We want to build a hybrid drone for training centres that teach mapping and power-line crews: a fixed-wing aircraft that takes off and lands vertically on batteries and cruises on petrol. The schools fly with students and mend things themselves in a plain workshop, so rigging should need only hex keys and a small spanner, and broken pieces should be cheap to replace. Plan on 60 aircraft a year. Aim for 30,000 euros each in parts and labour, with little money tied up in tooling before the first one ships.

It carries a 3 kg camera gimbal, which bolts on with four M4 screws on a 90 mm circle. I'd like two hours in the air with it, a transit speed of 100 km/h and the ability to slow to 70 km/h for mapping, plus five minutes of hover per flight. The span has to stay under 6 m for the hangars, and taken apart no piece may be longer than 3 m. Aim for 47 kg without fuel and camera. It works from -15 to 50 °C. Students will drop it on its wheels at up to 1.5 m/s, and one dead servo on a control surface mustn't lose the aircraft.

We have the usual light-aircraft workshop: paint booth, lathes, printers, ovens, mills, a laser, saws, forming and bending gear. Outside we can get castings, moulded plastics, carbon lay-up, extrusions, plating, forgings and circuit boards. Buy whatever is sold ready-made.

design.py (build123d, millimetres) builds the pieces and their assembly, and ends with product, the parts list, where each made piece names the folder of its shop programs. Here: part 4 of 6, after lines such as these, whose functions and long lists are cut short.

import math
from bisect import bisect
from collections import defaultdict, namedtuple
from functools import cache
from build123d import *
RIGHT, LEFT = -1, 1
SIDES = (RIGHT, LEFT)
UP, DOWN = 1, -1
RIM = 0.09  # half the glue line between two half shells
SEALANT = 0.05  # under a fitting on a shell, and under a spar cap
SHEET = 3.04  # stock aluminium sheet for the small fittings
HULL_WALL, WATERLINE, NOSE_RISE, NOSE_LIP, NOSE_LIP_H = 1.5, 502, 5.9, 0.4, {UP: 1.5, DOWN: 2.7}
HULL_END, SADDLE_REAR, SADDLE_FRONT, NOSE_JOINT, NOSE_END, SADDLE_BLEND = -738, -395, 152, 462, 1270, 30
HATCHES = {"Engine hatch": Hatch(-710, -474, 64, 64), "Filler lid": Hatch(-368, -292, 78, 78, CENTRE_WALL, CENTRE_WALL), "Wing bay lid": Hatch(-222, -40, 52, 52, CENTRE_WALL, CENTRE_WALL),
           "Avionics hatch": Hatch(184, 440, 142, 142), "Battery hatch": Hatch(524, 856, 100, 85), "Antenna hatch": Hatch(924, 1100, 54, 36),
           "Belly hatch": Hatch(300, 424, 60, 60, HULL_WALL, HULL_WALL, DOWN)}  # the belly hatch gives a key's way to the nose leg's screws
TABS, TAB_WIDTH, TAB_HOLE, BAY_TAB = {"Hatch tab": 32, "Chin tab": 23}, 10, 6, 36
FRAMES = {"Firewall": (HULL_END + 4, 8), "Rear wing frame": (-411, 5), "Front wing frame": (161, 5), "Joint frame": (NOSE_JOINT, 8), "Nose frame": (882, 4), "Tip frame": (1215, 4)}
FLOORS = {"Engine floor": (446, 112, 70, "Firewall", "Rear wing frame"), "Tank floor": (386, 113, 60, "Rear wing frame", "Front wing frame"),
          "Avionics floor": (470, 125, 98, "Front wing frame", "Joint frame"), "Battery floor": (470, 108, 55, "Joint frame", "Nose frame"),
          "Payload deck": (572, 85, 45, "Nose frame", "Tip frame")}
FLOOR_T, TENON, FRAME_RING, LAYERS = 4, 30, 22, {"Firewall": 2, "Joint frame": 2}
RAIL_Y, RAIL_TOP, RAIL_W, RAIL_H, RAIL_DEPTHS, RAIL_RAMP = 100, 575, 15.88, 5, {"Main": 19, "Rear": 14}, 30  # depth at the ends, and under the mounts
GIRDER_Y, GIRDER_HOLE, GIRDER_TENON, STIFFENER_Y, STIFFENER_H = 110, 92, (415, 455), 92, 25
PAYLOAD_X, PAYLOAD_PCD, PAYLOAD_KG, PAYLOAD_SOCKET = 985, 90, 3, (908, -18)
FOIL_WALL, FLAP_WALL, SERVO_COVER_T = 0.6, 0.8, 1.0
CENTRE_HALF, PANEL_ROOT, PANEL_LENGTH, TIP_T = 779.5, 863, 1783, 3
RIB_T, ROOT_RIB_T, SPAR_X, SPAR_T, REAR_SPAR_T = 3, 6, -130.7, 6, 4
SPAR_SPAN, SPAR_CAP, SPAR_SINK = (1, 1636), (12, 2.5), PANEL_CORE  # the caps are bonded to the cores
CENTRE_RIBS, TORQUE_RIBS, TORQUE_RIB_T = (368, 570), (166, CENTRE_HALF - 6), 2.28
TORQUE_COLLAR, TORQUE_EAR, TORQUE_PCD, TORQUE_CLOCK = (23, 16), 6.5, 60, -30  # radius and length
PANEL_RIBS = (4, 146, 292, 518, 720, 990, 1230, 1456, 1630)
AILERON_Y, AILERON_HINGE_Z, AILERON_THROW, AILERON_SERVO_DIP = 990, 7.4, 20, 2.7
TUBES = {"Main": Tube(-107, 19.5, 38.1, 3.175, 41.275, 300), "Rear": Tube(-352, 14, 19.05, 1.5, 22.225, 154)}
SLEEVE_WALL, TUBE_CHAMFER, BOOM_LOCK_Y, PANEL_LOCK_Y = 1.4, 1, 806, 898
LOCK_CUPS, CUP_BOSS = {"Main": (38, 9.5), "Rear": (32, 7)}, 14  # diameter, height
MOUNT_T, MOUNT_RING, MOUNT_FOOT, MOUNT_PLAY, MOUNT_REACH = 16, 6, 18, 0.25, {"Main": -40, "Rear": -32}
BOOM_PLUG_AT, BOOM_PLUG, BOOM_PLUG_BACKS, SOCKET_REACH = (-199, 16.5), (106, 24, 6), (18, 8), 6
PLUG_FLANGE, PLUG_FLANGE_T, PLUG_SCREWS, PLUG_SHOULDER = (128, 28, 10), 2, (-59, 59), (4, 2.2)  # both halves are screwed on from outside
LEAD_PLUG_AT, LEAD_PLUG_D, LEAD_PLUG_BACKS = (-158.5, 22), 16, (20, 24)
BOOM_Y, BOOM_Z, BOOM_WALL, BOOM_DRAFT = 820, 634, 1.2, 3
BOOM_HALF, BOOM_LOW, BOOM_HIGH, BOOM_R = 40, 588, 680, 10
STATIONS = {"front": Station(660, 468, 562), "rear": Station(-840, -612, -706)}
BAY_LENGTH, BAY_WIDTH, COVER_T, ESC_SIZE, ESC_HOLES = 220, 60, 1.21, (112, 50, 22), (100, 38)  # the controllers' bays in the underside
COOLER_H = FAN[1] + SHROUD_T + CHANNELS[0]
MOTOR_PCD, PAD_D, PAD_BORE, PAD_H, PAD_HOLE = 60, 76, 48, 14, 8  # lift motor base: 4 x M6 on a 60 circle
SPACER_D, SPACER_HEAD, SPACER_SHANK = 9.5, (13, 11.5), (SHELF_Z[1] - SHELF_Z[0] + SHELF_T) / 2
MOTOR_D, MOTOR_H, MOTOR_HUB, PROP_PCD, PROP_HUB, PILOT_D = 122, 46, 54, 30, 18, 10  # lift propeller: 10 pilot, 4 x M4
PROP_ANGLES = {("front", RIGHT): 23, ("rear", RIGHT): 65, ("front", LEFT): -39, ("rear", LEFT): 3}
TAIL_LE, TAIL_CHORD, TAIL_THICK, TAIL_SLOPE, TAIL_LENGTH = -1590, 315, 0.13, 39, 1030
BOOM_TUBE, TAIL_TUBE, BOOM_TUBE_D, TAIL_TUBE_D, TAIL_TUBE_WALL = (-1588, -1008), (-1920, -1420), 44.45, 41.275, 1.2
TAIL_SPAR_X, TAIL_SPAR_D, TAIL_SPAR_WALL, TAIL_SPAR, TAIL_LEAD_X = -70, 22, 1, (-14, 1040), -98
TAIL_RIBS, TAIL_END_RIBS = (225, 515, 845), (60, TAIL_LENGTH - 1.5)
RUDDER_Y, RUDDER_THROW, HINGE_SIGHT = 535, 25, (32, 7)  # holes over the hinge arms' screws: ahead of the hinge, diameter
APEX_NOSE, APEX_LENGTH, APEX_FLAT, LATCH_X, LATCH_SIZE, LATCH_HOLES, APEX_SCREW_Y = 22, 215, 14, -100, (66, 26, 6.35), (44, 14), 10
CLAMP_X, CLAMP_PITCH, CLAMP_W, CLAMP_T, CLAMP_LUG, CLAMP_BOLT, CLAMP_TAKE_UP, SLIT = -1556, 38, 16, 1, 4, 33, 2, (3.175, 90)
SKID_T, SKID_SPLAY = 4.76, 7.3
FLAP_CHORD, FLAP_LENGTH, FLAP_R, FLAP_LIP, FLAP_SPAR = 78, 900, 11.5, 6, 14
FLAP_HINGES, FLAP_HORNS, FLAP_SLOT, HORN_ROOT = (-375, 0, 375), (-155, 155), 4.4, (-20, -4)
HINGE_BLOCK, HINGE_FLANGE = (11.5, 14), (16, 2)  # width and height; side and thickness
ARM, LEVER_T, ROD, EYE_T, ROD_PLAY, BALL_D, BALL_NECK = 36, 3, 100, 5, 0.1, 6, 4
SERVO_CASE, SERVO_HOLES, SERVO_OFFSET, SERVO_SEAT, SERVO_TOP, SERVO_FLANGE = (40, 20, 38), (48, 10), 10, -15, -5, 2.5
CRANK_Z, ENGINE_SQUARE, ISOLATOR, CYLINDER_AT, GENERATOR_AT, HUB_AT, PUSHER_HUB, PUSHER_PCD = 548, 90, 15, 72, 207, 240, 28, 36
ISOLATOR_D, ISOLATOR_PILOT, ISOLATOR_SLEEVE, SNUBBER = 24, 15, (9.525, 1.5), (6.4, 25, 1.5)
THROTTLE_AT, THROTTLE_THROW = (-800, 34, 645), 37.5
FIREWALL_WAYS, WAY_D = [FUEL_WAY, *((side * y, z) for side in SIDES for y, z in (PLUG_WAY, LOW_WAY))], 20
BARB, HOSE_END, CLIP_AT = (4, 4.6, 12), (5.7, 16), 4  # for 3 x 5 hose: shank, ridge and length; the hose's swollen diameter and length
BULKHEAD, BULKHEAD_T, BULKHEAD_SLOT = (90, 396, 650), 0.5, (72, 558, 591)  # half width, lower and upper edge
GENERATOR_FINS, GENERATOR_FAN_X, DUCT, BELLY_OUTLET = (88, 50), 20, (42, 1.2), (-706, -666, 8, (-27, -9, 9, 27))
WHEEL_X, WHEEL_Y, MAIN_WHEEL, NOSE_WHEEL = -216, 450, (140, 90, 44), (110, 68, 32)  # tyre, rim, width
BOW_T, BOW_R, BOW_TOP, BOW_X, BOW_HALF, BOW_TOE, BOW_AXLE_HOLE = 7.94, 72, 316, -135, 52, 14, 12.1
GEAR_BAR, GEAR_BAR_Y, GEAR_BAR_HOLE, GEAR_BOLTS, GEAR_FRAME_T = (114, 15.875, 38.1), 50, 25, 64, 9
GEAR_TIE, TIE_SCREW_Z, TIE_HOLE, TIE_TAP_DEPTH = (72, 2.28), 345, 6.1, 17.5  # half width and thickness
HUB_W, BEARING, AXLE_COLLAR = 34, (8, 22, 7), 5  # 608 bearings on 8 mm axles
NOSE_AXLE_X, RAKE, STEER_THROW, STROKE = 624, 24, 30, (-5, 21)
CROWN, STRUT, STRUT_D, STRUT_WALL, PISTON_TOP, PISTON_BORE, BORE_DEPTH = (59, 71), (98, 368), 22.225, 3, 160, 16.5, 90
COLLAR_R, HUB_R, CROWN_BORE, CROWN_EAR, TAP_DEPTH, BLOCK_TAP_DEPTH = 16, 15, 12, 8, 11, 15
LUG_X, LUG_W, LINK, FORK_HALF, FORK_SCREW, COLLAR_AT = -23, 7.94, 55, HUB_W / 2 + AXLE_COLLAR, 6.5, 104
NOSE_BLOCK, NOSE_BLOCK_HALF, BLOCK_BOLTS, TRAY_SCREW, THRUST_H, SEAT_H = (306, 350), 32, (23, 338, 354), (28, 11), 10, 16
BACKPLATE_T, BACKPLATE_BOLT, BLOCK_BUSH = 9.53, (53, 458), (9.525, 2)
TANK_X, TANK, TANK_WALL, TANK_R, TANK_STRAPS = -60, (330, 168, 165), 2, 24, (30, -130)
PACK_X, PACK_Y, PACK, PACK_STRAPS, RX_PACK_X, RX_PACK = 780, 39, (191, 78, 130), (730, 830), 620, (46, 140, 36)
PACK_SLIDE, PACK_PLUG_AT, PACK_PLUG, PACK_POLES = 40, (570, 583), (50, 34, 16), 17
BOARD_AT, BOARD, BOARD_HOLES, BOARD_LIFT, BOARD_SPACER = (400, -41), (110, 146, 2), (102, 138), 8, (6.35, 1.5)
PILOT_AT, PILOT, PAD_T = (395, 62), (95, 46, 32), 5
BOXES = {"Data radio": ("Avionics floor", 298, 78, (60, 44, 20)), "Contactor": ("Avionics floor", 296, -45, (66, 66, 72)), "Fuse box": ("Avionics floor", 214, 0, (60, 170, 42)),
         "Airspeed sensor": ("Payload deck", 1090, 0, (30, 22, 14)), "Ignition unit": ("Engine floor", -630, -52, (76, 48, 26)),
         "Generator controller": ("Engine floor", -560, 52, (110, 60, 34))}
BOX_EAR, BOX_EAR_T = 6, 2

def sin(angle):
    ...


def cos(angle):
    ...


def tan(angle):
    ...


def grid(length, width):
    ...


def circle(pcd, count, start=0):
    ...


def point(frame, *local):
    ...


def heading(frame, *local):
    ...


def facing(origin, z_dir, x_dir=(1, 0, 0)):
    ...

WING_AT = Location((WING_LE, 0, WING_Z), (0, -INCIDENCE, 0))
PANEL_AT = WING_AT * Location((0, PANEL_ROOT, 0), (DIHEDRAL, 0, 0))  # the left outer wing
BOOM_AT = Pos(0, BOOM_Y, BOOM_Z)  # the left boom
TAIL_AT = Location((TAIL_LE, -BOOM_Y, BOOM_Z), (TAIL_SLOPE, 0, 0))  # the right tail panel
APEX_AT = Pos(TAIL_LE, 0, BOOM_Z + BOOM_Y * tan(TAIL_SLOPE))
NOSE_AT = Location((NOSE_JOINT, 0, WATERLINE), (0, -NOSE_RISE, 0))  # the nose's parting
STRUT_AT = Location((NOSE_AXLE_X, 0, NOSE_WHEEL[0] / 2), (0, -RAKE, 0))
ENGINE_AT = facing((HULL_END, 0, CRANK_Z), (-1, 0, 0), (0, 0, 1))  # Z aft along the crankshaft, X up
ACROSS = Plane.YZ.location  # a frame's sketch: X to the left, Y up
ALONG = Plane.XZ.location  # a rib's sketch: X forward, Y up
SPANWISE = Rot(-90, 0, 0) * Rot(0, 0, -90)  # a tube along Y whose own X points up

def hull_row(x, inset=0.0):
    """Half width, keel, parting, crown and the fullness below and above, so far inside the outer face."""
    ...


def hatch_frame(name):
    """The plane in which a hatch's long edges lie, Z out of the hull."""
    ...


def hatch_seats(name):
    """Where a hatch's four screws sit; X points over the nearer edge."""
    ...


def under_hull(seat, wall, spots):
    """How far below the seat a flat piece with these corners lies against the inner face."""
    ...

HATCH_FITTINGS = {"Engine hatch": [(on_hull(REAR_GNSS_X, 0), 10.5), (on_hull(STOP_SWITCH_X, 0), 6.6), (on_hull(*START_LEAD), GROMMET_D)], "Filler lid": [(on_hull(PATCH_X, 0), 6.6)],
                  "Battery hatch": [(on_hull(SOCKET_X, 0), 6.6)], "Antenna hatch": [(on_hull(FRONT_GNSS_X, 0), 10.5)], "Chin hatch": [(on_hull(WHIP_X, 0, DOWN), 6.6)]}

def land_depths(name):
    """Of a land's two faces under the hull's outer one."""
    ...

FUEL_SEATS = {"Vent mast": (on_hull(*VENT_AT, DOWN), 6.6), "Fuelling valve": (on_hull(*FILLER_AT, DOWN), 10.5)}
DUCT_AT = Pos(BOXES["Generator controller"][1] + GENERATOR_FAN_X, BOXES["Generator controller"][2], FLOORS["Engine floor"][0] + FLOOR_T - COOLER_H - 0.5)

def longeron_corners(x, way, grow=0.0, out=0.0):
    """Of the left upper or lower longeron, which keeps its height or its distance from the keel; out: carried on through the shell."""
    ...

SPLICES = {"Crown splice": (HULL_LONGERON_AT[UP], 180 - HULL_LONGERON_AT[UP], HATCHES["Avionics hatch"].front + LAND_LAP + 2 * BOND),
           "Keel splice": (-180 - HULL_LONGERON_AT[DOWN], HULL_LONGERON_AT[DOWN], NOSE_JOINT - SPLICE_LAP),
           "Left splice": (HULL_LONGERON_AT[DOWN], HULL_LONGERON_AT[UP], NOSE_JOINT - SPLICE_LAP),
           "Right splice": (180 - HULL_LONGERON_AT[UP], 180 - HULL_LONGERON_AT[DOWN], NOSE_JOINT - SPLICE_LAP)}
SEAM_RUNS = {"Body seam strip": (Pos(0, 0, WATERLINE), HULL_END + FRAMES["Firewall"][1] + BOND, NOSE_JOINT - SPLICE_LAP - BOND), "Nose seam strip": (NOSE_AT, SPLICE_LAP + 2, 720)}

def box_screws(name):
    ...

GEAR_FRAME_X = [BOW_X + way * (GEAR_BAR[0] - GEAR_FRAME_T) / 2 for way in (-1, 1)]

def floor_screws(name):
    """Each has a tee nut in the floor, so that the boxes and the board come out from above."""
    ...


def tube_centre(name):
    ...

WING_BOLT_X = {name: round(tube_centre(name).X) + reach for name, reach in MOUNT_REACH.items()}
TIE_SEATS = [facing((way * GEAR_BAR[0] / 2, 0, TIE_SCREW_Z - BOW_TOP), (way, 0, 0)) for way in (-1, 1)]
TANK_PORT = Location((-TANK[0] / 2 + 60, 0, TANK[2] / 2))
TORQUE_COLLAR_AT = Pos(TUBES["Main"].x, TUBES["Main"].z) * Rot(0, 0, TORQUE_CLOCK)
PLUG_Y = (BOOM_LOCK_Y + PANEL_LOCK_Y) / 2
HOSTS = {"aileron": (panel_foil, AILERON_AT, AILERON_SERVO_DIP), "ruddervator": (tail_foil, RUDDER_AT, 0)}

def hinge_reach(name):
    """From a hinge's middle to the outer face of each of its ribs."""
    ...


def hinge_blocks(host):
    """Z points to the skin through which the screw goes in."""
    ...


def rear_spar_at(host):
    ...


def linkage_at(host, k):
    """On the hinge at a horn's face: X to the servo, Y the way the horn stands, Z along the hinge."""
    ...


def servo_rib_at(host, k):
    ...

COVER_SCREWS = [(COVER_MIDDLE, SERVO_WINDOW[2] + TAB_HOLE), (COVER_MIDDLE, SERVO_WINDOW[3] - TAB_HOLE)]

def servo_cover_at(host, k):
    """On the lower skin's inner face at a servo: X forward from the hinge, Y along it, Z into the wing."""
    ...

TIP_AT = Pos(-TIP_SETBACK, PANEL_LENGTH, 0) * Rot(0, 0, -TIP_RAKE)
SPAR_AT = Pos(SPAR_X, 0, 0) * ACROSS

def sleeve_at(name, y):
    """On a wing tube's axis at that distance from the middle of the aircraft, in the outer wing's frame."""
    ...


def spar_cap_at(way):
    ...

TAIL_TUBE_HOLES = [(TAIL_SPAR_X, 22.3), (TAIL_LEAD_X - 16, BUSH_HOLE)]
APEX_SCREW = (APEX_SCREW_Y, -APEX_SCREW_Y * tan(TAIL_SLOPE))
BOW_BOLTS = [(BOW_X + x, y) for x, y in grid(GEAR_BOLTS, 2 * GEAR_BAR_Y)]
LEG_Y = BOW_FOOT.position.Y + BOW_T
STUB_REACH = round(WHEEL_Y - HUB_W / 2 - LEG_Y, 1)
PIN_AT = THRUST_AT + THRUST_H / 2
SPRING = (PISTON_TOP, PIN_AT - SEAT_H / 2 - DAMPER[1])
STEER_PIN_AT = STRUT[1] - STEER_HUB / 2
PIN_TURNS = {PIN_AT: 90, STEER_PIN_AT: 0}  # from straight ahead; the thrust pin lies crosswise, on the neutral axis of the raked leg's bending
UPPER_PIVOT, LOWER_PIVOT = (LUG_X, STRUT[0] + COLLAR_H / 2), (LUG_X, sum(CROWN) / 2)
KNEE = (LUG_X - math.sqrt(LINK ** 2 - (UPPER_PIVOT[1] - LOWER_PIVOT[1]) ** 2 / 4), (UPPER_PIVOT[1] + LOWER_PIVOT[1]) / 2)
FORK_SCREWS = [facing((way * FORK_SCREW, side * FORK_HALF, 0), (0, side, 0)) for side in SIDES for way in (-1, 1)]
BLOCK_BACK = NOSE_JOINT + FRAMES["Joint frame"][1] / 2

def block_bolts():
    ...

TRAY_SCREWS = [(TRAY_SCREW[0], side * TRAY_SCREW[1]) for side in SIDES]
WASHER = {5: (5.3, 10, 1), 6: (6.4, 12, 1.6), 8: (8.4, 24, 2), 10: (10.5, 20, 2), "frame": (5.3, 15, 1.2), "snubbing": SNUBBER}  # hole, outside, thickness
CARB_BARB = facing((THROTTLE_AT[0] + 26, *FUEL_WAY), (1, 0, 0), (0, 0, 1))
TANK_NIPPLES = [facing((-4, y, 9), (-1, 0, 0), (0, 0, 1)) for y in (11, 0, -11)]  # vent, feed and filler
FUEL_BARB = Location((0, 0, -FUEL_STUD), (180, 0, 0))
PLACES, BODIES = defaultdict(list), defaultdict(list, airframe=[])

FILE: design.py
JOINS, JOINTS, LOOPS, STOPS, DRIVES, CABLES = [], [], [], [], [], []
FORE, PORT, ALOFT = Vector(1, 0, 0), Vector(0, 1, 0), Vector(0, 0, 1)
HAND, SKIN = {RIGHT: "right", LEFT: "left"}, {UP: "top", DOWN: "bottom"}
OVER = Rot(180, 0, 0)
SERVO_DRIVE = {"rated": 2, "peak": 3.5, "speed": 400}


def placed(name, part):
    return [place * part for place in PLACES[name]]


class Stage:
    """Steps of assembly. A mirrored stage builds the opposite hand from the same places."""

    def __init__(self, mirror=False):
        self.mirror, self.steps = mirror, []

    def vector(self, v):
        return [v.X, -v.Y if self.mirror else v.Y, v.Z]

    def copy(self, name, place, body="airframe", even="y"):
        """even: the piece's own axis along which it is symmetric."""
        if self.mirror:
            x, z = (heading(place, *axis) * (-1 if even == letter else 1) for letter, axis in (("x", FORE), ("z", ALOFT)))
            place = Plane(*(tuple(self.vector(v)) for v in (place.position, x, z))).location
        PLACES[name].append(place)
        BODIES[body].append(f"{name}-{len(PLACES[name])}")
        return BODIES[body][-1]

    def step(self, copies, *moves):
        """The moves lead from the place outward."""
        way = {"from": self.vector(moves[0].normalized()), "travel": moves[0].length} if len(moves) == 1 else {"path": [self.vector(move) for move in moves]}
        self.steps.append({"put": copies, **way})

    def put(self, name, place, *moves, body="airframe", even="y", **joins):
        copy = self.copy(name, place, body, even)
        self.step([copy], *(moves or [heading(place, 0, 0, 40)]))
        for kind, others in joins.items():
            join(kind, [copy], others)
        return copy

    def plate(self, name, place, *moves, **more):
        return self.put(name, place, *moves, even="z", **more)

    def screw(self, name, seat, body="airframe"):
        return self.put(name, seat, heading(seat, 0, 0, int(name.rpartition("x")[2]) + 2), body=body)

    def bolt(self, name, seat, grip, body="airframe"):
        self.screw(name, seat, body)
        nut = seat * Pos(0, 0, -grip) * OVER
        self.put(f"Lock nut {name.split()[-1].partition('x')[0]}", nut, heading(nut, 0, 0, 14), body=body)

    def strap(self, name, place, *round_it):
        copy = self.copy(name, place, even="z")
        self.steps.append({"put": [copy], "in_place": "wound"})
        join("tie", [copy], round_it)

    def fit(self, name, group, *moves):
        self.steps.append({"group": name, "steps": group.steps})
        self.step([f"@{name}"], *moves)

    def axis(self, place):
        """A hinge about the frame's Z, which turns alike on both hands."""
        return {"at": self.vector(place.position), "axis": self.vector(heading(place, 0, 0, -1 if self.mirror else 1))}

    def hinge(self, moves, on, place, throw=None):
        JOINTS.append({"name": moves, "type": "hinge", "on": on, "moves": moves, **self.axis(place), **({"range": [-throw, throw]} if throw else {})})

    def aside(self):
        return Stage(self.mirror)


def join(kind, these, those):
    JOINS.extend([this, that, kind] for this in these for that in those)


def fit_hose(stage, seat, fitting):
    hose = stage.put("Hose end", seat, heading(seat, 0, 0, 14), press=[fitting])
    stage.put("Hose clip", seat * Pos(0, 0, CLIP_AT), heading(seat, 0, 0, 16), crimp=[hose])


def fit_servo(stage, name, case_at, arm_at, throw, *moves):
    case, arm = stage.copy("Servo", case_at), stage.copy("Servo arm", arm_at, name, "x")
    stage.step([case, arm], *(moves or [heading(case_at, 0, 0, 32)]))
    for u, v in grid(*SERVO_HOLES):
        stage.screw("Button screw M3x6", case_at * Pos(u - SERVO_OFFSET, v, SERVO_SEAT + SERVO_FLANGE))
    stage.hinge(name, "airframe", case_at, throw)
    DRIVES.append({"joint": name, "by": [case, arm], **SERVO_DRIVE})


def fit_pushrod(stage, servo, driven, eye_at, *moves):
    """eye_at: on the driven lever's face at its hole, X towards the servo arm's."""
    rod, place, ends = f"{servo} rod", eye_at * Pos(0, 0, ROD_PLAY + EYE_T / 2), ((0, driven), (ROD, servo))
    stage.step([stage.copy("Pushrod", place, rod), *(stage.copy("Link ball", place * Pos(x, 0, 0), body) for x, body in ends)], *(moves or [heading(eye_at, 0, 0, 10)]))
    for (x, body), lever_t in zip(ends, (SHEET, LEVER_T)):
        if body != "strut":
            stage.put("Lock nut M3", eye_at * Pos(x, 0, -lever_t) * OVER, heading(eye_at, 0, 10, 0), body=body)
        stage.screw("Button screw M3x10" if body == "strut" else "Cap screw M3x14", eye_at * Pos(x, 0, EYE_T + 2 * ROD_PLAY), body)
    stage.hinge(rod, servo, eye_at * Pos(ROD, 0, 0))
    LOOPS.append({"between": [rod, driven], **stage.axis(eye_at)})


# ---------------------------------------------------------------- landing gear

def build_wheel(stage, kind, centre, name, carrier):
    """The axle lies along the centre's Z."""
    wheel = stage.aside()
    hub, tyre = (wheel.copy(f"{kind} {part}", centre, name) for part in ("wheel hub", "tyre"))
    wheel.step([hub, tyre], heading(centre, 0, 0, 50))
    for face in (centre * OVER, centre):
        seat = face * Pos(0, 0, HUB_W / 2 - BEARING[2])
        outer, inner = wheel.copy("Bearing outer ring", seat, name), wheel.copy("Bearing inner ring", seat, carrier)
        wheel.step([outer, inner], heading(face, 0, 0, 20))
        join("press", [outer], [hub])
        if face is not centre:
            wheel.put("Bearing spacer", seat * OVER, body=carrier)
    JOINTS.append({"name": name, "type": "hinge", "on": carrier, "moves": name, "at": stage.vector(centre.position), "axis": [0, 1, 0]})
    return wheel


def fit_main_gear(stage):
    stage.put("Gear bow", Location(), ALOFT * -60)
    for at in BOW_BOLTS:
        stage.screw("Cap screw M6x25", Pos(*at, BOW_TOP - BOW_T) * OVER)
    for side in SIDES:
        leg, foot = Stage(side == RIGHT), facing((WHEEL_X, LEG_Y, MAIN_WHEEL[0] / 2), PORT)
        inner, outer = foot * Pos(0, 0, -BOW_T) * OVER, foot * Pos(0, 0, STUB_REACH + HUB_W)
        leg.put("Stub axle", foot)
        leg.put("Washer M8", inner)
        leg.screw("Cap screw M8x16", inner * Pos(0, 0, WASHER[8][2]))
        leg.fit(f"{HAND[side]} wheel", build_wheel(leg, "Main", foot * Pos(0, 0, STUB_REACH + HUB_W / 2), f"{HAND[side]} wheel", "airframe"), PORT * 60)
        leg.put("Washer M5", outer)
        leg.screw("Button screw M5x10", outer * Pos(0, 0, WASHER[5][2]))
        stage.steps += leg.steps


def on_strut(s, x=0, y=0):
    return STRUT_AT * Pos(x, y, s)


def on_pin(s):
    """On the strut's axis, X along its cross pin there."""
    return on_strut(s) * Rot(0, 0, PIN_TURNS[s])


def strut_pin(stage, s, *through):
    place = on_pin(s) * Pos(-HUB_R, 0, 0) * Rot(0, 90, 0)
    return stage.put("Dowel 4x30", place, heading(place, 0, 0, -32), body="strut", press=through)


STEER_SERVO_AT = on_strut(NOSE_BLOCK[1] + SHEET - SERVO_SEAT, ROD)


def build_steering():
    unit, leg, down = Stage(), Stage(), heading(STRUT_AT, 0, 0, -1)
    block = unit.put("Nose block", STRUT_AT)
    for face in (on_strut(NOSE_BLOCK[0]) * OVER, on_strut(NOSE_BLOCK[1])):
        unit.put("Strut bush", face, press=[block])
    strut = leg.put("Nose strut", STRUT_AT, body="strut")
    seat = leg.put("Spring seat", on_pin(PIN_AT), down * -80, body="strut")
    strut_pin(leg, PIN_AT, strut, seat, leg.put("Thrust collar", on_pin(PIN_AT), down * -80, body="strut"))
    unit.fit("strut", leg, down * 80)
    strut_pin(unit, STEER_PIN_AT, strut, unit.put("Steering arm", on_strut(STEER_PIN_AT), body="strut"))
    unit.put("Steering tray", on_strut(NOSE_BLOCK[1] + SHEET / 2))
    for at in TRAY_SCREWS:
        unit.screw("Button screw M4x10", on_strut(NOSE_BLOCK[1] + SHEET, *at))
    unit.hinge("strut", "airframe", on_strut(NOSE_BLOCK[0]))
    fit_servo(unit, "steering", STEER_SERVO_AT, STEER_SERVO_AT, STEER_THROW)
    fit_pushrod(unit, "steering", "strut", STEER_SERVO_AT * Pos(-ROD, ARM, 0))
    return unit


def fit_nose_leg(stage):
    down, back, side_on = heading(STRUT_AT, 0, 0, -1), heading(STRUT_AT, -1, 0, 0), STRUT_AT * ALONG
    stage.put("Strut collar", on_strut(COLLAR_AT), down * 20, body="strut", glue=["Nose strut-1"])
    stage.screw("Button screw M4x6", on_strut(COLLAR_AT, COLLAR_R) * Rot(0, 90, 0), "strut")
    fork = Stage()
    piston = fork.put("Nose piston", STRUT_AT, body="fork")
    fork.put("Nose spring", on_strut(SPRING[0]), down * -20, body="strut")
    fork.step([fork.copy("Damper body", on_strut(SPRING[1]), "strut"), fork.copy("Damper rod", on_strut(PISTON_TOP), "fork")], down * -90)
    liner = fork.put("Piston liner", STRUT_AT, down * 140, body="strut", press=["Nose strut-1"])
    bump = fork.put("Bump ring", on_strut(CROWN[1]), down * 30, body="fork")
    crown = fork.put("Fork crown", on_strut(LOWER_PIVOT[1]), down * 20, body="fork", press=[piston], glue=[bump])
    for side in SIDES:
        fork.put("Fork plate", side_on * Pos(0, 0, side * (FORK_HALF + SHEET / 2)), PORT * (-20 * side), body="fork")
    for seat in FORK_SCREWS:
        fork.screw("Button screw M4x10", on_strut(LOWER_PIVOT[1]) * seat * Pos(0, 0, SHEET), "fork")
    wheel = build_wheel(fork, "Nose", side_on, "nose wheel", "fork")
    for face in (side_on, side_on * OVER):
        wheel.put("Axle collar", face * Pos(0, 0, HUB_W / 2), body="fork")
    fork.fit("nose wheel", wheel, down * 80)
    fork.bolt("Cap screw M8x60", side_on * OVER * Pos(0, 0, FORK_HALF + SHEET), 2 * (FORK_HALF + SHEET), "fork")
    stage.fit("fork", fork, down * 200)

    def link(pivot, y=0):
        return side_on * Pos(*pivot, y) * Rot(0, 0, math.degrees(math.atan2(KNEE[1] - pivot[1], KNEE[0] - pivot[0])))

    def pin(pivot, body, *through):
        stage.put("Dowel 4x16", side_on * Pos(*pivot, -8), body=body, press=through)

    stage.put("Lower link", link(LOWER_PIVOT), back * 20, body="lower link")
    pin(LOWER_PIVOT, "fork", crown)
    pair = [stage.put("Upper link", link(UPPER_PIVOT, side * (LUG_W / 2 + ROD_PLAY + SHEET / 2)), PORT * (-20 * side), body="upper links") for side in SIDES]
    for pivot in (UPPER_PIVOT, KNEE):
        pin(pivot, "upper links", *pair)
    JOINTS.append({"name": "nose oleo", "type": "slide", "on": "strut", "moves": "fork", "at": stage.vector(on_strut(PISTON_TOP - 40).position), "axis": stage.vector(-down), "range": list(STROKE)})
    STOPS.extend({"joint": "nose oleo", "at": end, "between": [stop, liner]} for end, stop in zip(STROKE, (piston, bump)))
    stage.hinge("upper links", "strut", side_on * Pos(*UPPER_PIVOT))
    stage.hinge("lower link", "upper links", side_on * Pos(*KNEE))
    LOOPS.append({"between": ["lower link", "fork"], **stage.axis(side_on * Pos(*LOWER_PIVOT))})


# ---------------------------------------------------------------- fuselage

def floor_top(name):
    return FLOORS[name][0] + FLOOR_T


def box_at(name):
    floor, x, y, _ = BOXES[name]
    return Pos(x, y, floor_top(floor))


TANK_AT = Pos(TANK_X, 0, floor_top("Tank floor") + TANK[2] / 2)
BOARD_PLACE = Pos(*BOARD_AT, floor_top("Avionics floor") + BOARD_LIFT)
PILOT_PLACE = Pos(*PILOT_AT, floor_top("Avionics floor") + PAD_T)
PAYLOAD_SOCKET_AT = Pos(*PAYLOAD_SOCKET, FLOORS["Payload deck"][0]) * OVER
THROTTLE_PLACE = facing(THROTTLE_AT, PORT)
THROTTLE_SERVO_AT = THROTTLE_PLACE * Pos(ROD, 0, 0) * Rot(0, 0, 180)
NOSE_TIP_AT = facing((NOSE_END + RIM, 0, hull_row(NOSE_END)[2]), FORE)


def build_floor(name):
    """With the boxes that are screwed to it."""
    deck, top = Stage(), floor_top(name)
    floor = deck.put(name, Pos(0, 0, top - FLOOR_T / 2))
    for at in floor_screws(name):
        deck.put("Tee nut M3", Pos(*at, top - FLOOR_T) * OVER, press=[floor])
    for box in (box for box in BOXES if BOXES[box][0] == name):
        unit = [deck.copy(box, box_at(box))]
        if box == "Generator controller":
            unit.append(deck.copy("Generator fan", box_at(box) * Pos(GENERATOR_FAN_X, 0, -COOLER_H)))
        deck.step(unit, ALOFT * 40)
        for at in box_screws(box):
            deck.screw("Button screw M3x8", Pos(*at, top + BOX_EAR_T))
    if name == "Payload deck":
        deck.put("Payload socket", PAYLOAD_SOCKET_AT, glue=[floor])
    if name == "Avionics floor":
        for at in grid(*BOARD_HOLES):
            deck.put("Board spacer", BOARD_PLACE * Pos(*at, -BOARD_LIFT))
        deck.put("Power board", BOARD_PLACE)
        for at in grid(*BOARD_HOLES):
            deck.screw("Cap screw M3x14", BOARD_PLACE * Pos(*at, BOARD[2]))
        deck.put("Flight controller", PILOT_PLACE, glue=[deck.put("Damping pad", PILOT_PLACE * Pos(0, 0, -PAD_T / 2), glue=[floor])])
    if name == "Battery floor":
        for side in SIDES:
            deck.put("Floor stiffener", Pos(0, side * STIFFENER_Y, top - FLOOR_T) * ALONG, ALOFT * -20, glue=[floor])
    if name == "Tank floor":
        webs = [deck.put("Gear frame", Pos(x, 0, WATERLINE) * ACROSS, ALOFT * -20, glue=[floor]) for x in GEAR_FRAME_X]
        for side in SIDES:
            deck.put("Gear bar", Pos(BOW_X, side * GEAR_BAR_Y, BOW_TOP), ALOFT * -40, glue=webs)
            deck.put("Tank girder", Pos(0, side * GIRDER_Y, 0) * ALONG, ALOFT * 20, glue=[floor])
        for way, web, seat in zip((-1, 1), webs, TIE_SEATS):
            deck.put("Gear tie", Pos(BOW_X + way * (GEAR_BAR[0] + GEAR_TIE[1]) / 2, 0, WATERLINE) * ACROSS, FORE * (20 * way), glue=[web])
            for side in SIDES:
                deck.screw("Cap screw M6x16", Pos(BOW_X, side * GEAR_BAR_Y, BOW_TOP) * seat * Pos(0, 0, GEAR_TIE[1]))
        tank = deck.put("Fuel tank", TANK_AT)
        stopper = deck.put("Tank stopper", TANK_AT * TANK_PORT, press=[tank])
        for seat in TANK_NIPPLES:
            fit_hose(deck, TANK_AT * TANK_PORT * seat, stopper)
        for x in TANK_STRAPS:
            deck.strap("Tank strap", Pos(x, 0, top) * ACROSS, tank)
    return deck


def fit_engine(stage):
    for y, z in FIREWALL_WAYS:
        stage.put("Firewall grommet", facing((HULL_END + FRAMES["Firewall"][1], y, z), FORE), snap=["Firewall-1"])
    bracket = Stage()
    join("glue", [bracket.put("Throttle bracket", THROTTLE_PLACE * Pos(ROD, 0, SERVO_SEAT - SHEET / 2))], ["Firewall-1", "Firewall-2"])
    fit_servo(bracket, "throttle", THROTTLE_SERVO_AT, THROTTLE_PLACE * Pos(ROD, 0, 0), THROTTLE_THROW)
    stage.fit("throttle servo", bracket, FORE * 30)
    feet = [ENGINE_AT * Pos(*at) for at in grid(ENGINE_SQUARE, ENGINE_SQUARE)]
    for foot in feet:
        faces = (foot, foot * Pos(0, 0, -FRAMES["Firewall"][1]) * OVER)
        for face in faces:
            stage.put("Engine isolator", face)
        stage.put("Isolator sleeve", foot)
        for face in faces:
            stage.put("Snubbing washer", face * Pos(0, 0, ISOLATOR - SNUBBER[2]))
    fixed = [stage.copy(name, ENGINE_AT) for name in ("Engine", "Air filter", "Generator stator")]
    fixed += [stage.copy("Silencer", ENGINE_AT * Pos(-42, side * 91, CYLINDER_AT + 8 + side * 6)) for side in SIDES]
    crank = stage.copy("Crankshaft", ENGINE_AT, "pusher")
    engine = Stage()
    engine.step([*fixed, crank, stage.copy("Throttle lever", THROTTLE_PLACE, "throttle lever")], FORE * -40)
    fit_hose(engine, CARB_BARB, fixed[0])
    stage.fit("engine", engine, FORE * -40)
    for foot in feet:
        stage.bolt("Cap screw M6x55", foot * Pos(0, 0, ISOLATOR + 6), 2 * ISOLATOR + 6 + FRAMES["Firewall"][1])
    stage.hinge("throttle lever", "airframe", THROTTLE_PLACE)
    fit_pushrod(stage, "throttle", "throttle lever", THROTTLE_PLACE * Pos(0, ARM, 0), FORE * 80)
    stage.hinge("pusher", "airframe", ENGINE_AT * Pos(0, 0, GENERATOR_AT) * OVER)
    DRIVES.append({"joint": "pusher", "by": [fixed[0], crank], "rated": 10, "peak": 12, "speed": 42000})


def fit_pusher(stage):
    hub = ENGINE_AT * Pos(0, 0, HUB_AT) * Rot(0, 0, 180)
    stage.put("Pusher propeller", hub, body="pusher")
    stage.put("Pusher plate", hub * Pos(0, 0, PUSHER_HUB + SKID_T / 2), body="pusher")
    for at in circle(PUSHER_PCD, 6):
        stage.screw("Cap screw M5x45", hub * Pos(*at, PUSHER_HUB + SKID_T), "pusher")


def hatch_wall(name):
    return HATCHES[name].wall if name in HATCHES else HULL_WALL


def has_land(name):
    return name in HATCHES


def build_shell(name, place, *hatches):
    """With its hatches' lands and seals, and the tabs for their screws."""
    group = Stage()
    shell = group.put(name, place)
    for hatch in hatches:
        tab, holder, depth = "Chin tab" if hatch in ("Chin hatch", "Avionics hatch") else "Hatch tab", shell, HULL_WALL  # the short tab stays behind the crown splice
        if has_land(hatch):
            frame, depth = hatch_frame(hatch), land_depths(hatch)[1]
            holder = group.put(f"{hatch} land", frame, heading(frame, 0, 0, -60), glue=[shell])
            if HATCHES[hatch].wall < HATCHES[hatch].shell:
                group.put(f"{hatch} seal", frame, glue=[holder])
        corners = [(u, way * TAB_WIDTH / 2) for u in (-TAB_HOLE, TABS[tab] - TAB_HOLE) for way in (-1, 1)]
        for seat in hatch_seats(hatch):
            group.put(tab, seat * Pos(0, 0, -under_hull(seat, depth, corners) - SHEET / 2), heading(seat, 0, 0, -10), glue=[holder])
    return group


def fit_stud(stage, seat, d, wall, *parts):
    """A fitting whose stud goes through a shell's hole, with its nut inside."""
    stage.step([stage.copy(part, seat * Pos(0, 0, SEALANT)) for part in parts], heading(seat, 0, 0, 24))
    nut = seat * Pos(0, 0, -under_hull(seat, wall, circle(2 * int(d), 12))) * OVER
    if int(d) == 10:
        stage.put("Washer M10", nut, heading(nut, 0, 0, 20))
        nut *= Pos(0, 0, WASHER[10][2])
    stage.put(f"Thin nut M{int(d)}", nut, heading(nut, 0, 0, 20))


def fit_hatch(stage, name, *fittings):
    lid, frame = Stage(), NOSE_AT if name == "Chin hatch" else hatch_frame(name)
    hatch = lid.put(name, frame)
    for (seat, d), parts in zip(HATCH_FITTINGS.get(name, []), fittings):
        if parts == ("Grommet",):
            lid.put("Grommet", seat * Pos(0, 0, -0.05), snap=[hatch])
        else:
            fit_stud(lid, seat, d, hatch_wall(name), *parts)
    stage.fit(name.lower(), lid, heading(frame, 0, 0, -60 if name == "Chin hatch" else 60))
    for seat in hatch_seats(name):
        stage.screw("Button screw M3x8" if has_land(name) else "Button screw M3x6", seat)

def fit_fuselage(stage):
    frames, floors = {}, {}
    for name, (x, thickness) in FRAMES.items():
        behind = [floors[floor] for floor in floors if FLOORS[floor][4] == name]
        frames[name], layer = [], thickness / LAYERS.get(name, 1)
        for k in range(LAYERS.get(name, 1)):
            frames[name].append(stage.put(name, Pos(x - thickness / 2 + (k + 0.5) * layer, 0, WATERLINE) * ACROSS, glue=behind + frames[name]))
        if name == "Firewall":
            fit_engine(stage)
        if name == "Joint frame":
            for seat in block_bolts():
                stage.put("Block bush", seat, FORE * 20, glue=frames[name])
            stage.fit("steering", build_steering(), FORE * 40)
            stage.put("Backplate", Pos(x - (thickness + BACKPLATE_T) / 2, 0, WATERLINE) * ACROSS, FORE * -20)
            for seat in block_bolts():
                stage.screw("Cap screw M5x25", seat * Pos(0, 0, thickness + BACKPLATE_T))
            for seat in (facing((BLOCK_BACK, side * BACKPLATE_BOLT[0], BACKPLATE_BOLT[1]), FORE) for side in SIDES):
                stage.put("Frame washer", seat)
                stage.screw("Cap screw M5x16", seat * Pos(0, 0, WASHER["frame"][2]))
        for floor in (floor for floor in FLOORS if FLOORS[floor][3] == name):
            stage.fit(floor.lower(), build_floor(floor), FORE * 20)
            floors[floor] = f"{floor}-1"
            join("glue", [floors[floor]], frames[name])
        if name == "Rear wing frame":
            rails = [stage.put("Wing rail", Pos(0, side * RAIL_Y, RAIL_TOP) * ALONG, FORE * 20, glue=frames[name]) for side in SIDES]
    join("glue", rails, frames["Front wing frame"])
    join("glue", ["Tank girder-1", "Tank girder-2"], frames["Rear wing frame"] + frames["Front wing frame"])
    JOINS.extend([f"Tank girder-{k + 1}", rail, "glue"] for k, rail in enumerate(rails))
    join("glue", ["Floor stiffener-1", "Floor stiffener-2"], frames["Joint frame"][1:] + frames["Nose frame"])
    x, thickness = FRAMES["Front wing frame"]
    stage.put("Fuel bulkhead", Pos(x - (thickness + BULKHEAD_T) / 2, 0, WATERLINE) * ACROSS, FORE * -5, ALOFT * 270, glue=frames["Front wing frame"])
    body, nose = frames["Firewall"][:1] + frames["Rear wing frame"] + frames["Front wing frame"], frames["Nose frame"] + frames["Tip frame"]
    for way, level in ((UP, "upper"), (DOWN, "lower")):
        outer, *_, inner = longeron_corners(NOSE_JOINT, way)
        for side in SIDES:
            out, shells = (outer - inner) * 3, [f"{part} {SKIN[way]}-1" for part in ("Body", "Nose")]
            stage.put(f"{HAND[side].capitalize()} {level} longeron", Location(), Vector(0, side * out.Y, out.Z), glue=frames["Front wing frame"] + frames["Joint frame"] + shells)
    for name, (start, end, _) in SPLICES.items():
        shells = [f"{part} {SKIN[way]}-1" for part in ("Body", "Nose") for way in (UP, DOWN) if way * sin(start) > 0 or way * sin(end) > 0]
        stage.put(name, Location(), Vector(0, cos((start + end) / 2), sin((start + end) / 2)) * 60, glue=frames["Joint frame"] + shells)
    strips = {name: [stage.put(name, frame * turn, heading(frame * turn, 0, 20, 0)) for turn in (Location(), OVER)] for name, (frame, _, _) in SEAM_RUNS.items()}
    belly = build_shell("Body bottom", Location(), "Belly hatch")
    for name, (seat, d) in FUEL_SEATS.items():
        fit_stud(belly, seat, d, HULL_WALL, name)
        fit_hose(belly, seat * Pos(0, 0, SEALANT) * FUEL_BARB, f"{name}-1")
    stage.fit("body bottom", belly, ALOFT * -200)
    stage.put("Air duct", DUCT_AT, ALOFT * -100, glue=["Body bottom-1"])
    stage.fit("body top", build_shell("Body top", Location(), "Engine hatch", "Avionics hatch"), ALOFT * 200)
    stage.fit("nose bottom", build_shell("Nose bottom", NOSE_AT, "Chin hatch"), heading(STRUT_AT, 0, 0, -300))
    stage.fit("nose top", build_shell("Nose top", NOSE_AT, "Battery hatch", "Antenna hatch"), ALOFT * 200)
    join("glue", ["Body top-1", "Body bottom-1"], body + strips["Body seam strip"])
    join("glue", ["Body bottom-1"], ["Body top-1", "Gear frame-1", "Gear frame-2"])
    join("glue", ["Nose top-1", "Nose bottom-1"], nose + strips["Nose seam strip"])
    join("glue", ["Nose top-1"], ["Nose bottom-1"])
    stage.put("Pitot probe", NOSE_TIP_AT, FORE * 110, glue=[stage.put("Nose tip", NOSE_TIP_AT, glue=["Nose top-1", "Nose bottom-1"]), "Tip frame-1"])


def pack_plug_at(side):
    return Pos(PACK_PLUG_AT[0], side * PACK_Y, PACK_PLUG_AT[1])


def fit_batteries(stage):
    top = floor_top("Battery floor")
    stage.strap("Pack strap", Pos(RX_PACK_X, 0, top) * ALONG, stage.put("Avionics battery", Pos(RX_PACK_X, 0, top), ALOFT * 220))
    packs = [stage.put("Lift battery", Pos(PACK_X, side * PACK_Y, top), FORE * -PACK_SLIDE, ALOFT * 220) for side in SIDES]
    for x in PACK_STRAPS:
        stage.strap("Battery strap", Pos(x, 0, top) * ACROSS, *packs)
    for side in SIDES:
        stage.put("Pack plug", pack_plug_at(side), ALOFT * 110)  # both halves, mated, hanging on their leads


# ---------------------------------------------------------------- wings and tail

BOOM_SOCKET_Y, BOOM_PLUG_Y = TORQUE_RIBS[-1] - TORQUE_RIB_T / 2, BOOM_Y - BOOM_HALF + BOOM_WALL + SEALANT
AILERON_SOCKET_AT = PANEL_AT * facing((LEAD_PLUG_AT[0], PANEL_RIBS[0] - ROOT_RIB_T / 2, LEAD_PLUG_AT[1]), -PORT)
TAIL_SOCKET_AT = TAIL_AT * facing((TAIL_TUBE[1] - TAIL_LE, 0, 0), FORE, ALOFT)


def boom_plug_at(y, side=LEFT):
    return WING_AT * facing((BOOM_PLUG_AT[0], side * y, BOOM_PLUG_AT[1]), PORT * side, FORE * side)


def fit_lead_plug(stage, seat, holder):
    pair = [stage.copy(name, seat) for name in ("Lead socket", "Lead plug")]
    stage.step(pair, heading(seat, 0, 0, 30))
    join("glue", pair[:1], [holder])


def fit_centre_wing(stage):
    wing, up, tubes = Stage(), heading(WING_AT, 0, 0, 1), {}
    for name, t in TUBES.items():
        place, centre = WING_AT * Pos(t.x, 0, t.z) * SPANWISE, tube_centre(name)
        tubes[name] = wing.put(f"{name} wing tube", place)
        for side in SIDES:
            wing.put(f"{name} tube plug", place * Pos(0, 0, side * PLUG_Y), PORT * (side * 400), glue=[tubes[name]])
            wing.put(f"{name} wing mount", Pos(centre.X, side * RAIL_Y, centre.Z) * ALONG, PORT * (side * 1100), glue=[tubes[name]])
    ribs = []
    for side in SIDES:
        for y in sorted(CENTRE_RIBS + TORQUE_RIBS):
            place, slide = WING_AT * Pos(0, side * y, 0) * ALONG, PORT * (side * (1200 - y))
            if y in CENTRE_RIBS:
                ribs.append(wing.put("Centre rib", place, slide, glue=tubes.values()))
                continue
            arm, hub = Stage(), place * TORQUE_COLLAR_AT * (OVER if side == LEFT else Location())
            ribs.append(arm.put("Torque rib", place))
            collar = arm.put("Torque collar", hub * Pos(0, 0, -(TORQUE_RIB_T + TORQUE_COLLAR[1]) / 2), PORT * (side * -20), glue=ribs[-1:])
            for at in circle(TORQUE_PCD, 2):
                arm.screw("Button screw M5x8", hub * Pos(*at, TORQUE_RIB_T / 2))
            if y == TORQUE_RIBS[0]:
                arm.put("Loom edging", place * Pos(*BOOM_PLUG_AT), snap=ribs[-1:])  # a strip pushed on round the window
            wing.fit(f"{HAND[side]} torque rib at {y:.0f}", arm, slide)
            join("glue", ribs[-1:], tubes.values())
            join("glue", [collar], [tubes["Main"]])
    bays = [WING_AT * Pos(0, y, 0) for y in (-sum(TORQUE_RIBS), 0)]
    cores = {way: [wing.put(f"Centre {SKIN[way]} core", bay, up * (80 * way)) for bay in bays] for way in (DOWN, UP)}
    for k, side in enumerate(SIDES):
        join("glue", [cores[way][k] for way in cores], ribs[4 * k:4 * k + 4])
    skin, ends = Stage(), [rib for rib in ribs if rib.startswith("Torque")]
    lower = skin.put("Centre wing bottom", WING_AT, glue=ends + cores[DOWN])
    tapes = [skin.put("Centre nose tape", bay, glue=[lower]) for bay in bays]
    wing.fit("centre wing bottom", skin, heading(WING_AT, 0, 0, -80))
    wing.fit("centre wing top", build_shell("Centre wing top", WING_AT, "Filler lid", "Wing bay lid"), up * 80)
    join("glue", ["Centre wing top-1"], [*ends, *cores[UP], *tapes, lower])
    for side in SIDES:
        seat = boom_plug_at(BOOM_SOCKET_Y, side)
        wing.put("Boom socket", seat)
        for x in PLUG_SCREWS:
            wing.screw("Button screw M3x6", seat * Pos(x, 0, TORQUE_RIB_T + PLUG_FLANGE_T))
    stage.fit("centre wing", wing, up * 140)
    for name, x in WING_BOLT_X.items():
        for side in SIDES:
            stage.put("Cap screw M8x30", Pos(x, side * RAIL_Y, RAIL_TOP + MOUNT_FOOT), ALOFT * 130)
            stage.put(f"{HAND[side].capitalize()} {name.lower()} keyway patch", WING_AT, glue=["Centre wing top-1"])


def build_flap(stage, name, hinge):
    flap, up = stage.aside(), heading(hinge, 0, 0, 1)
    lower = flap.put("Flap horn skin", hinge * OVER, body=name)
    ribs = [flap.plate("Flap rib", hinge * Pos(0, way * (FLAP_LENGTH - RIB_T) / 2, 0) * ALONG, up * 30, body=name) for way in (-1, 1)]
    ribs += [flap.plate("Horn", hinge * Pos(0, y, 0) * Rot(-90, 0, 0), up * 60, body=name) for y in FLAP_HORNS]
    for k, y in enumerate(FLAP_HINGES):
        knuckle, place = stage.aside(), hinge * Pos(0, y, 0) * ALONG
        sleeve = "Floating sleeve" if y else "Locating sleeve"
        reach = hinge_reach(sleeve)
        knuckle.plate("Hinge bush", place, press=[knuckle.plate("Hinge arm", place)])
        knuckle.plate(sleeve, place, body=name)
        pair = [knuckle.plate("Flap rib", place * Pos(0, 0, way * (reach - RIB_T / 2)), heading(place, 0, 0, way * 10), body=name) for way in (-1, 1)]
        knuckle.bolt("Cap screw M3x20", place * Pos(0, 0, reach), 2 * reach, name)
        flap.fit(f"{name} hinge {k + 1}", knuckle, up * 30)
        ribs += pair
    join("glue", [lower], ribs)
    flap.put("Flap skin", hinge, body=name, glue=[lower, *ribs])
    stage.hinge(name, "airframe", hinge * Rot(-90, 0, 0))
    return flap


def finish_panel(panel, host, side, frame, surface, ribs, cored, throw):
    """Rear spar, servos, cores, skins and the control surface of an outer wing or a tail panel; the ribs reach the skins, and what is cored meets the cores."""
    skins = [f"{HAND[side].capitalize()} {surface} {SKIN[way]}" for way in (DOWN, UP)]
    name, kind, up, dip = f"{HAND[side]} {host}", host.capitalize(), heading(frame, 0, 0, 1), HOSTS[host][2]
    hinge, web, blocks = frame * HOSTS[host][1], panel.aside(), [frame * block for block in hinge_blocks(host)]
    spar = web.plate(f"{kind} spar", frame * rear_spar_at(host))
    for block in blocks:
        web.put("Hinge block", block, heading(block, 20, 0, 0), glue=[spar])
    panel.fit(f"{name} spar", web, heading(hinge, -130, 0, 0))
    bays = []
    for k, where in enumerate(("inner", "outer")):
        mount, servo = panel.aside(), frame * linkage_at(host, k) * Pos(ROD, 0, 0)
        bays.append(mount.plate(f"{kind} {where} servo rib", frame * servo_rib_at(host, k)))
        mount.plate("Servo plate", servo * Pos(0, 0, SERVO_SEAT - SHEET / 2), glue=bays[-1:])
        fit_servo(mount, f"{name} {where} servo", servo, servo * Rot(0, 0, -dip), throw)
        panel.fit(f"{name} {where} servo", mount, up * 80)
    skin, covers = panel.aside(), [frame * servo_cover_at(host, k) for k in range(len(FLAP_HORNS))]
    cores = [panel.put(f"{name} core", frame, up * (80 * way), glue=cored[way]) for name, way in zip(skins, (DOWN, UP))]
    lower = skin.put(skins[0], frame, glue=cores[:1])
    tape = skin.put(f"{HAND[side].capitalize()} wing nose tape" if surface == "wing" else "Tail nose tape", frame, up * 40, even="z" if surface == "tail" else "y", glue=[lower])
    for cover in covers:
        for at, turn in zip(COVER_SCREWS, (-90, 90)):
            skin.put("Hatch tab", cover * Pos(*at, SHEET / 2) * Rot(0, 0, turn), up * 10, glue=[lower])
    panel.fit(skins[0].lower(), skin, up * -80)
    join("glue", [lower], [*ribs, spar, *bays])
    upper = panel.put(skins[1], frame, up * 80, glue=[*ribs, spar, *bays, cores[1], tape, lower])
    panel.fit(name, build_flap(panel, name, hinge), heading(hinge, -140, 0, 0))
    for block in blocks:
        panel.put("Button screw M3x10", block * Pos(HINGE_SIGHT[0], 0, HINGE_BLOCK[1] / 2), heading(block, 0, 0, 24))
    for k, where in enumerate(("inner", "outer")):
        linkage = frame * linkage_at(host, k)
        panel.plate("Servo cover", covers[k] * Pos(0, 0, -SERVO_COVER_T / 2), heading(covers[k], 0, 0, -30))
        for at in COVER_SCREWS:
            panel.screw("Button screw M3x6", covers[k] * Pos(*at, -SERVO_COVER_T) * OVER)
        fit_pushrod(panel, f"{name} {where} servo", name, linkage * Pos(ARM * sin(dip), ARM * cos(dip), 0))
    return lower, upper


def fit_outer_wing(stage, side):
    panel, outer = Stage(side == RIGHT), Stage(side == RIGHT)
    spar = panel.plate("Wing spar", PANEL_AT * SPAR_AT)
    caps = [panel.put("Spar cap", PANEL_AT * spar_cap_at(way), heading(PANEL_AT, 0, 0, way * 20), glue=[spar]) for way in (UP, DOWN)]
    ribs = [panel.plate(f"Wing rib {k + 1}", PANEL_AT * Pos(0, y, 0) * ALONG, heading(PANEL_AT, 0, SPAR_SPAN[1] + 10 - y, 0), glue=[spar, *caps]) for k, y in enumerate(PANEL_RIBS)]
    for name, t in TUBES.items():
        held = [rib for rib, y in zip(ribs, PANEL_RIBS) if y < t.reach]
        panel.put(f"{name} wing sleeve", PANEL_AT * sleeve_at(name, PANEL_ROOT) * SPANWISE, PORT * (-t.reach - 10), glue=held + [spar] * (name == "Main"))
    fit_lead_plug(panel, AILERON_SOCKET_AT, ribs[0])
    skins = finish_panel(panel, "aileron", side, PANEL_AT, "wing", ribs, {way: [cap, *ribs] for way, cap in zip((UP, DOWN), caps)}, AILERON_THROW)
    panel.plate("Tip rib", PANEL_AT * TIP_AT * Pos(0, RIM + TIP_T / 2, 0) * ALONG, PORT * 20, glue=skins)
    cups = {name: PANEL_AT * sleeve_at(name, PANEL_LOCK_Y) * Pos(0, 0, t.sleeve / 2) for name, t in TUBES.items()}
    for name, place in cups.items():
        panel.put(f"{name} lock cup", place, glue=skins[1:])
    outer.fit(f"{HAND[side]} wing", panel, PORT * 340)
    for name, place in cups.items():
        outer.screw("Button screw M6x20", place * Pos(0, 0, LOCK_CUPS[name][1] - 4))
    stage.steps += outer.steps


def apex_seats():
    """The right cap's inserts: two under the latch, and one behind the nose."""
    latch = [APEX_AT * Pos(LATCH_X + way * LATCH_HOLES[0] / 2, -LATCH_HOLES[1] / 2, APEX_FLAT) for way in (-1, 1)]
    return [*latch, APEX_AT * facing((-APEX_NOSE, -APEX_SCREW[0], APEX_SCREW[1]), FORE)]


def fit_tail_panel(stage, side):
    panel, outer, hand, along = Stage(side == LEFT), Stage(side == LEFT), HAND[side].capitalize(), heading(TAIL_AT, 0, 1, 0)
    root = TAIL_AT * facing((0, 0, 0), FORE, PORT)
    tail_tube = panel.put("Tail tube", root)
    socket = panel.put("Spar socket", root * Pos(0, 0, TAIL_SPAR_X), FORE * -300, glue=[tail_tube])
    panel.put("Tail plug", root * Pos(0, 0, TAIL_TUBE[0] - TAIL_LE) * OVER, glue=[tail_tube])
    fit_lead_plug(panel, TAIL_SOCKET_AT, panel.plate("Socket disc", TAIL_SOCKET_AT * Pos(0, 0, -ROOT_RIB_T / 2), glue=[tail_tube]))
    panel.put("Cable bush", TAIL_AT * facing((TAIL_TUBE_HOLES[1][0], TAIL_TUBE_D / 2, 0), PORT), press=[tail_tube])
    spar = panel.put("Tail spar", TAIL_AT * Pos(TAIL_SPAR_X, 0, 0) * SPANWISE, along * 50, glue=[tail_tube, socket])
    ribs = [panel.plate("Tail end rib" if y in TAIL_END_RIBS else "Tail rib", TAIL_AT * Pos(0, y, 0) * ALONG, along * (TAIL_SPAR[1] + 10 - y), glue=[spar]) for y in sorted(TAIL_RIBS + TAIL_END_RIBS)]
    join("glue", finish_panel(panel, "ruddervator", side, TAIL_AT, "tail", [ribs[0], ribs[-1]], {UP: ribs, DOWN: ribs}, RUDDER_THROW), [tail_tube])
    cap = panel.put(f"{hand} apex cap", APEX_AT, along * 30, glue=[spar, ribs[-1]])
    for seat in apex_seats():
        panel.put("Insert M3", seat, press=[cap])  # melted in with a hot tip
    outer.fit(f"{HAND[side]} tail", panel, FORE * -200)
    lock = Stage(side == RIGHT)
    lock.bolt("Cap screw M4x55", SKID_AT * Pos(0, 0, BOOM_TUBE_D / 2), BOOM_TUBE_D)
    stage.steps += outer.steps + lock.steps
    return tail_tube


def fit_apex(stage):
    stage.put("Apex latch", APEX_AT * Pos(LATCH_X, 0, APEX_FLAT + LATCH_SIZE[2] / 2))
    stage.put("Apex nose", APEX_AT, FORE * 30)
    for side in SIDES:
        hand = Stage(side == LEFT)
        for seat, grip in zip(apex_seats(), (LATCH_SIZE[2], LATCH_SIZE[2], 6)):
            hand.put("Button screw M3x10", seat * Pos(0, 0, grip))
        stage.steps += hand.steps


# ---------------------------------------------------------------- booms

SPACER_REACH = SPACER_SHANK + SPACER_HEAD[1]
MOTOR_Z = BOOM_Z + SPACER_REACH + PAD_H
SKID_AT = BOOM_AT * Pos(CLAMP_X, 0, 0) * Rot(SKID_SPLAY - 90, 0, 0)


def bay_at(station):
    """On the left boom's underside, Z out of it."""
    return Pos(STATIONS[station].esc, BOOM_Y, BOOM_LOW + BAY_WIDTH / 2 * tan(BOOM_DRAFT)) * OVER


def fit_lift_motor(boom, station, side):
    name, x = f"{station} {HAND[side]} rotor", STATIONS[station].motor
    base, clockwise = Pos(x, BOOM_Y, MOTOR_Z), (station == "front") == (side == LEFT)
    turning = base * Rot(0, 0, PROP_ANGLES[station, side] * side)
    boom.put("Motor pad", base * Pos(0, 0, -PAD_H))
    motor = [boom.copy("Lift motor stator", base), boom.copy("Lift motor rotor", turning, name)]
    boom.step(motor, ALOFT * 40)
    for u, v in circle(MOTOR_PCD, 4, 45):
        foot = Pos(x + u, BOOM_Y + v, BOOM_Z - SPACER_REACH) * OVER
        boom.put("Washer M6", foot)
        boom.screw("Cap screw M6x120", foot * Pos(0, 0, WASHER[6][2]))
    boom.put(f"Lift propeller {'CW' if clockwise else 'CCW'}", turning * Pos(0, 0, MOTOR_HUB), body=name)
    boom.plate("Propeller plate", turning * Pos(0, 0, MOTOR_HUB + PROP_HUB + SHEET / 2), body=name)
    for at in circle(PROP_PCD, 4, 45):
        boom.screw("Cap screw M4x30", turning * Pos(*at, MOTOR_HUB + PROP_HUB + SHEET), name)
    JOINTS.append({"name": name, "type": "hinge", "on": "airframe", "moves": name, "at": boom.vector(point(base, 0, 0, MOTOR_H / 2)), "axis": [0, 0, -1 if clockwise else 1]})
    DRIVES.append({"joint": name, "by": motor, "rated": 8, "peak": 14, "speed": 21600})
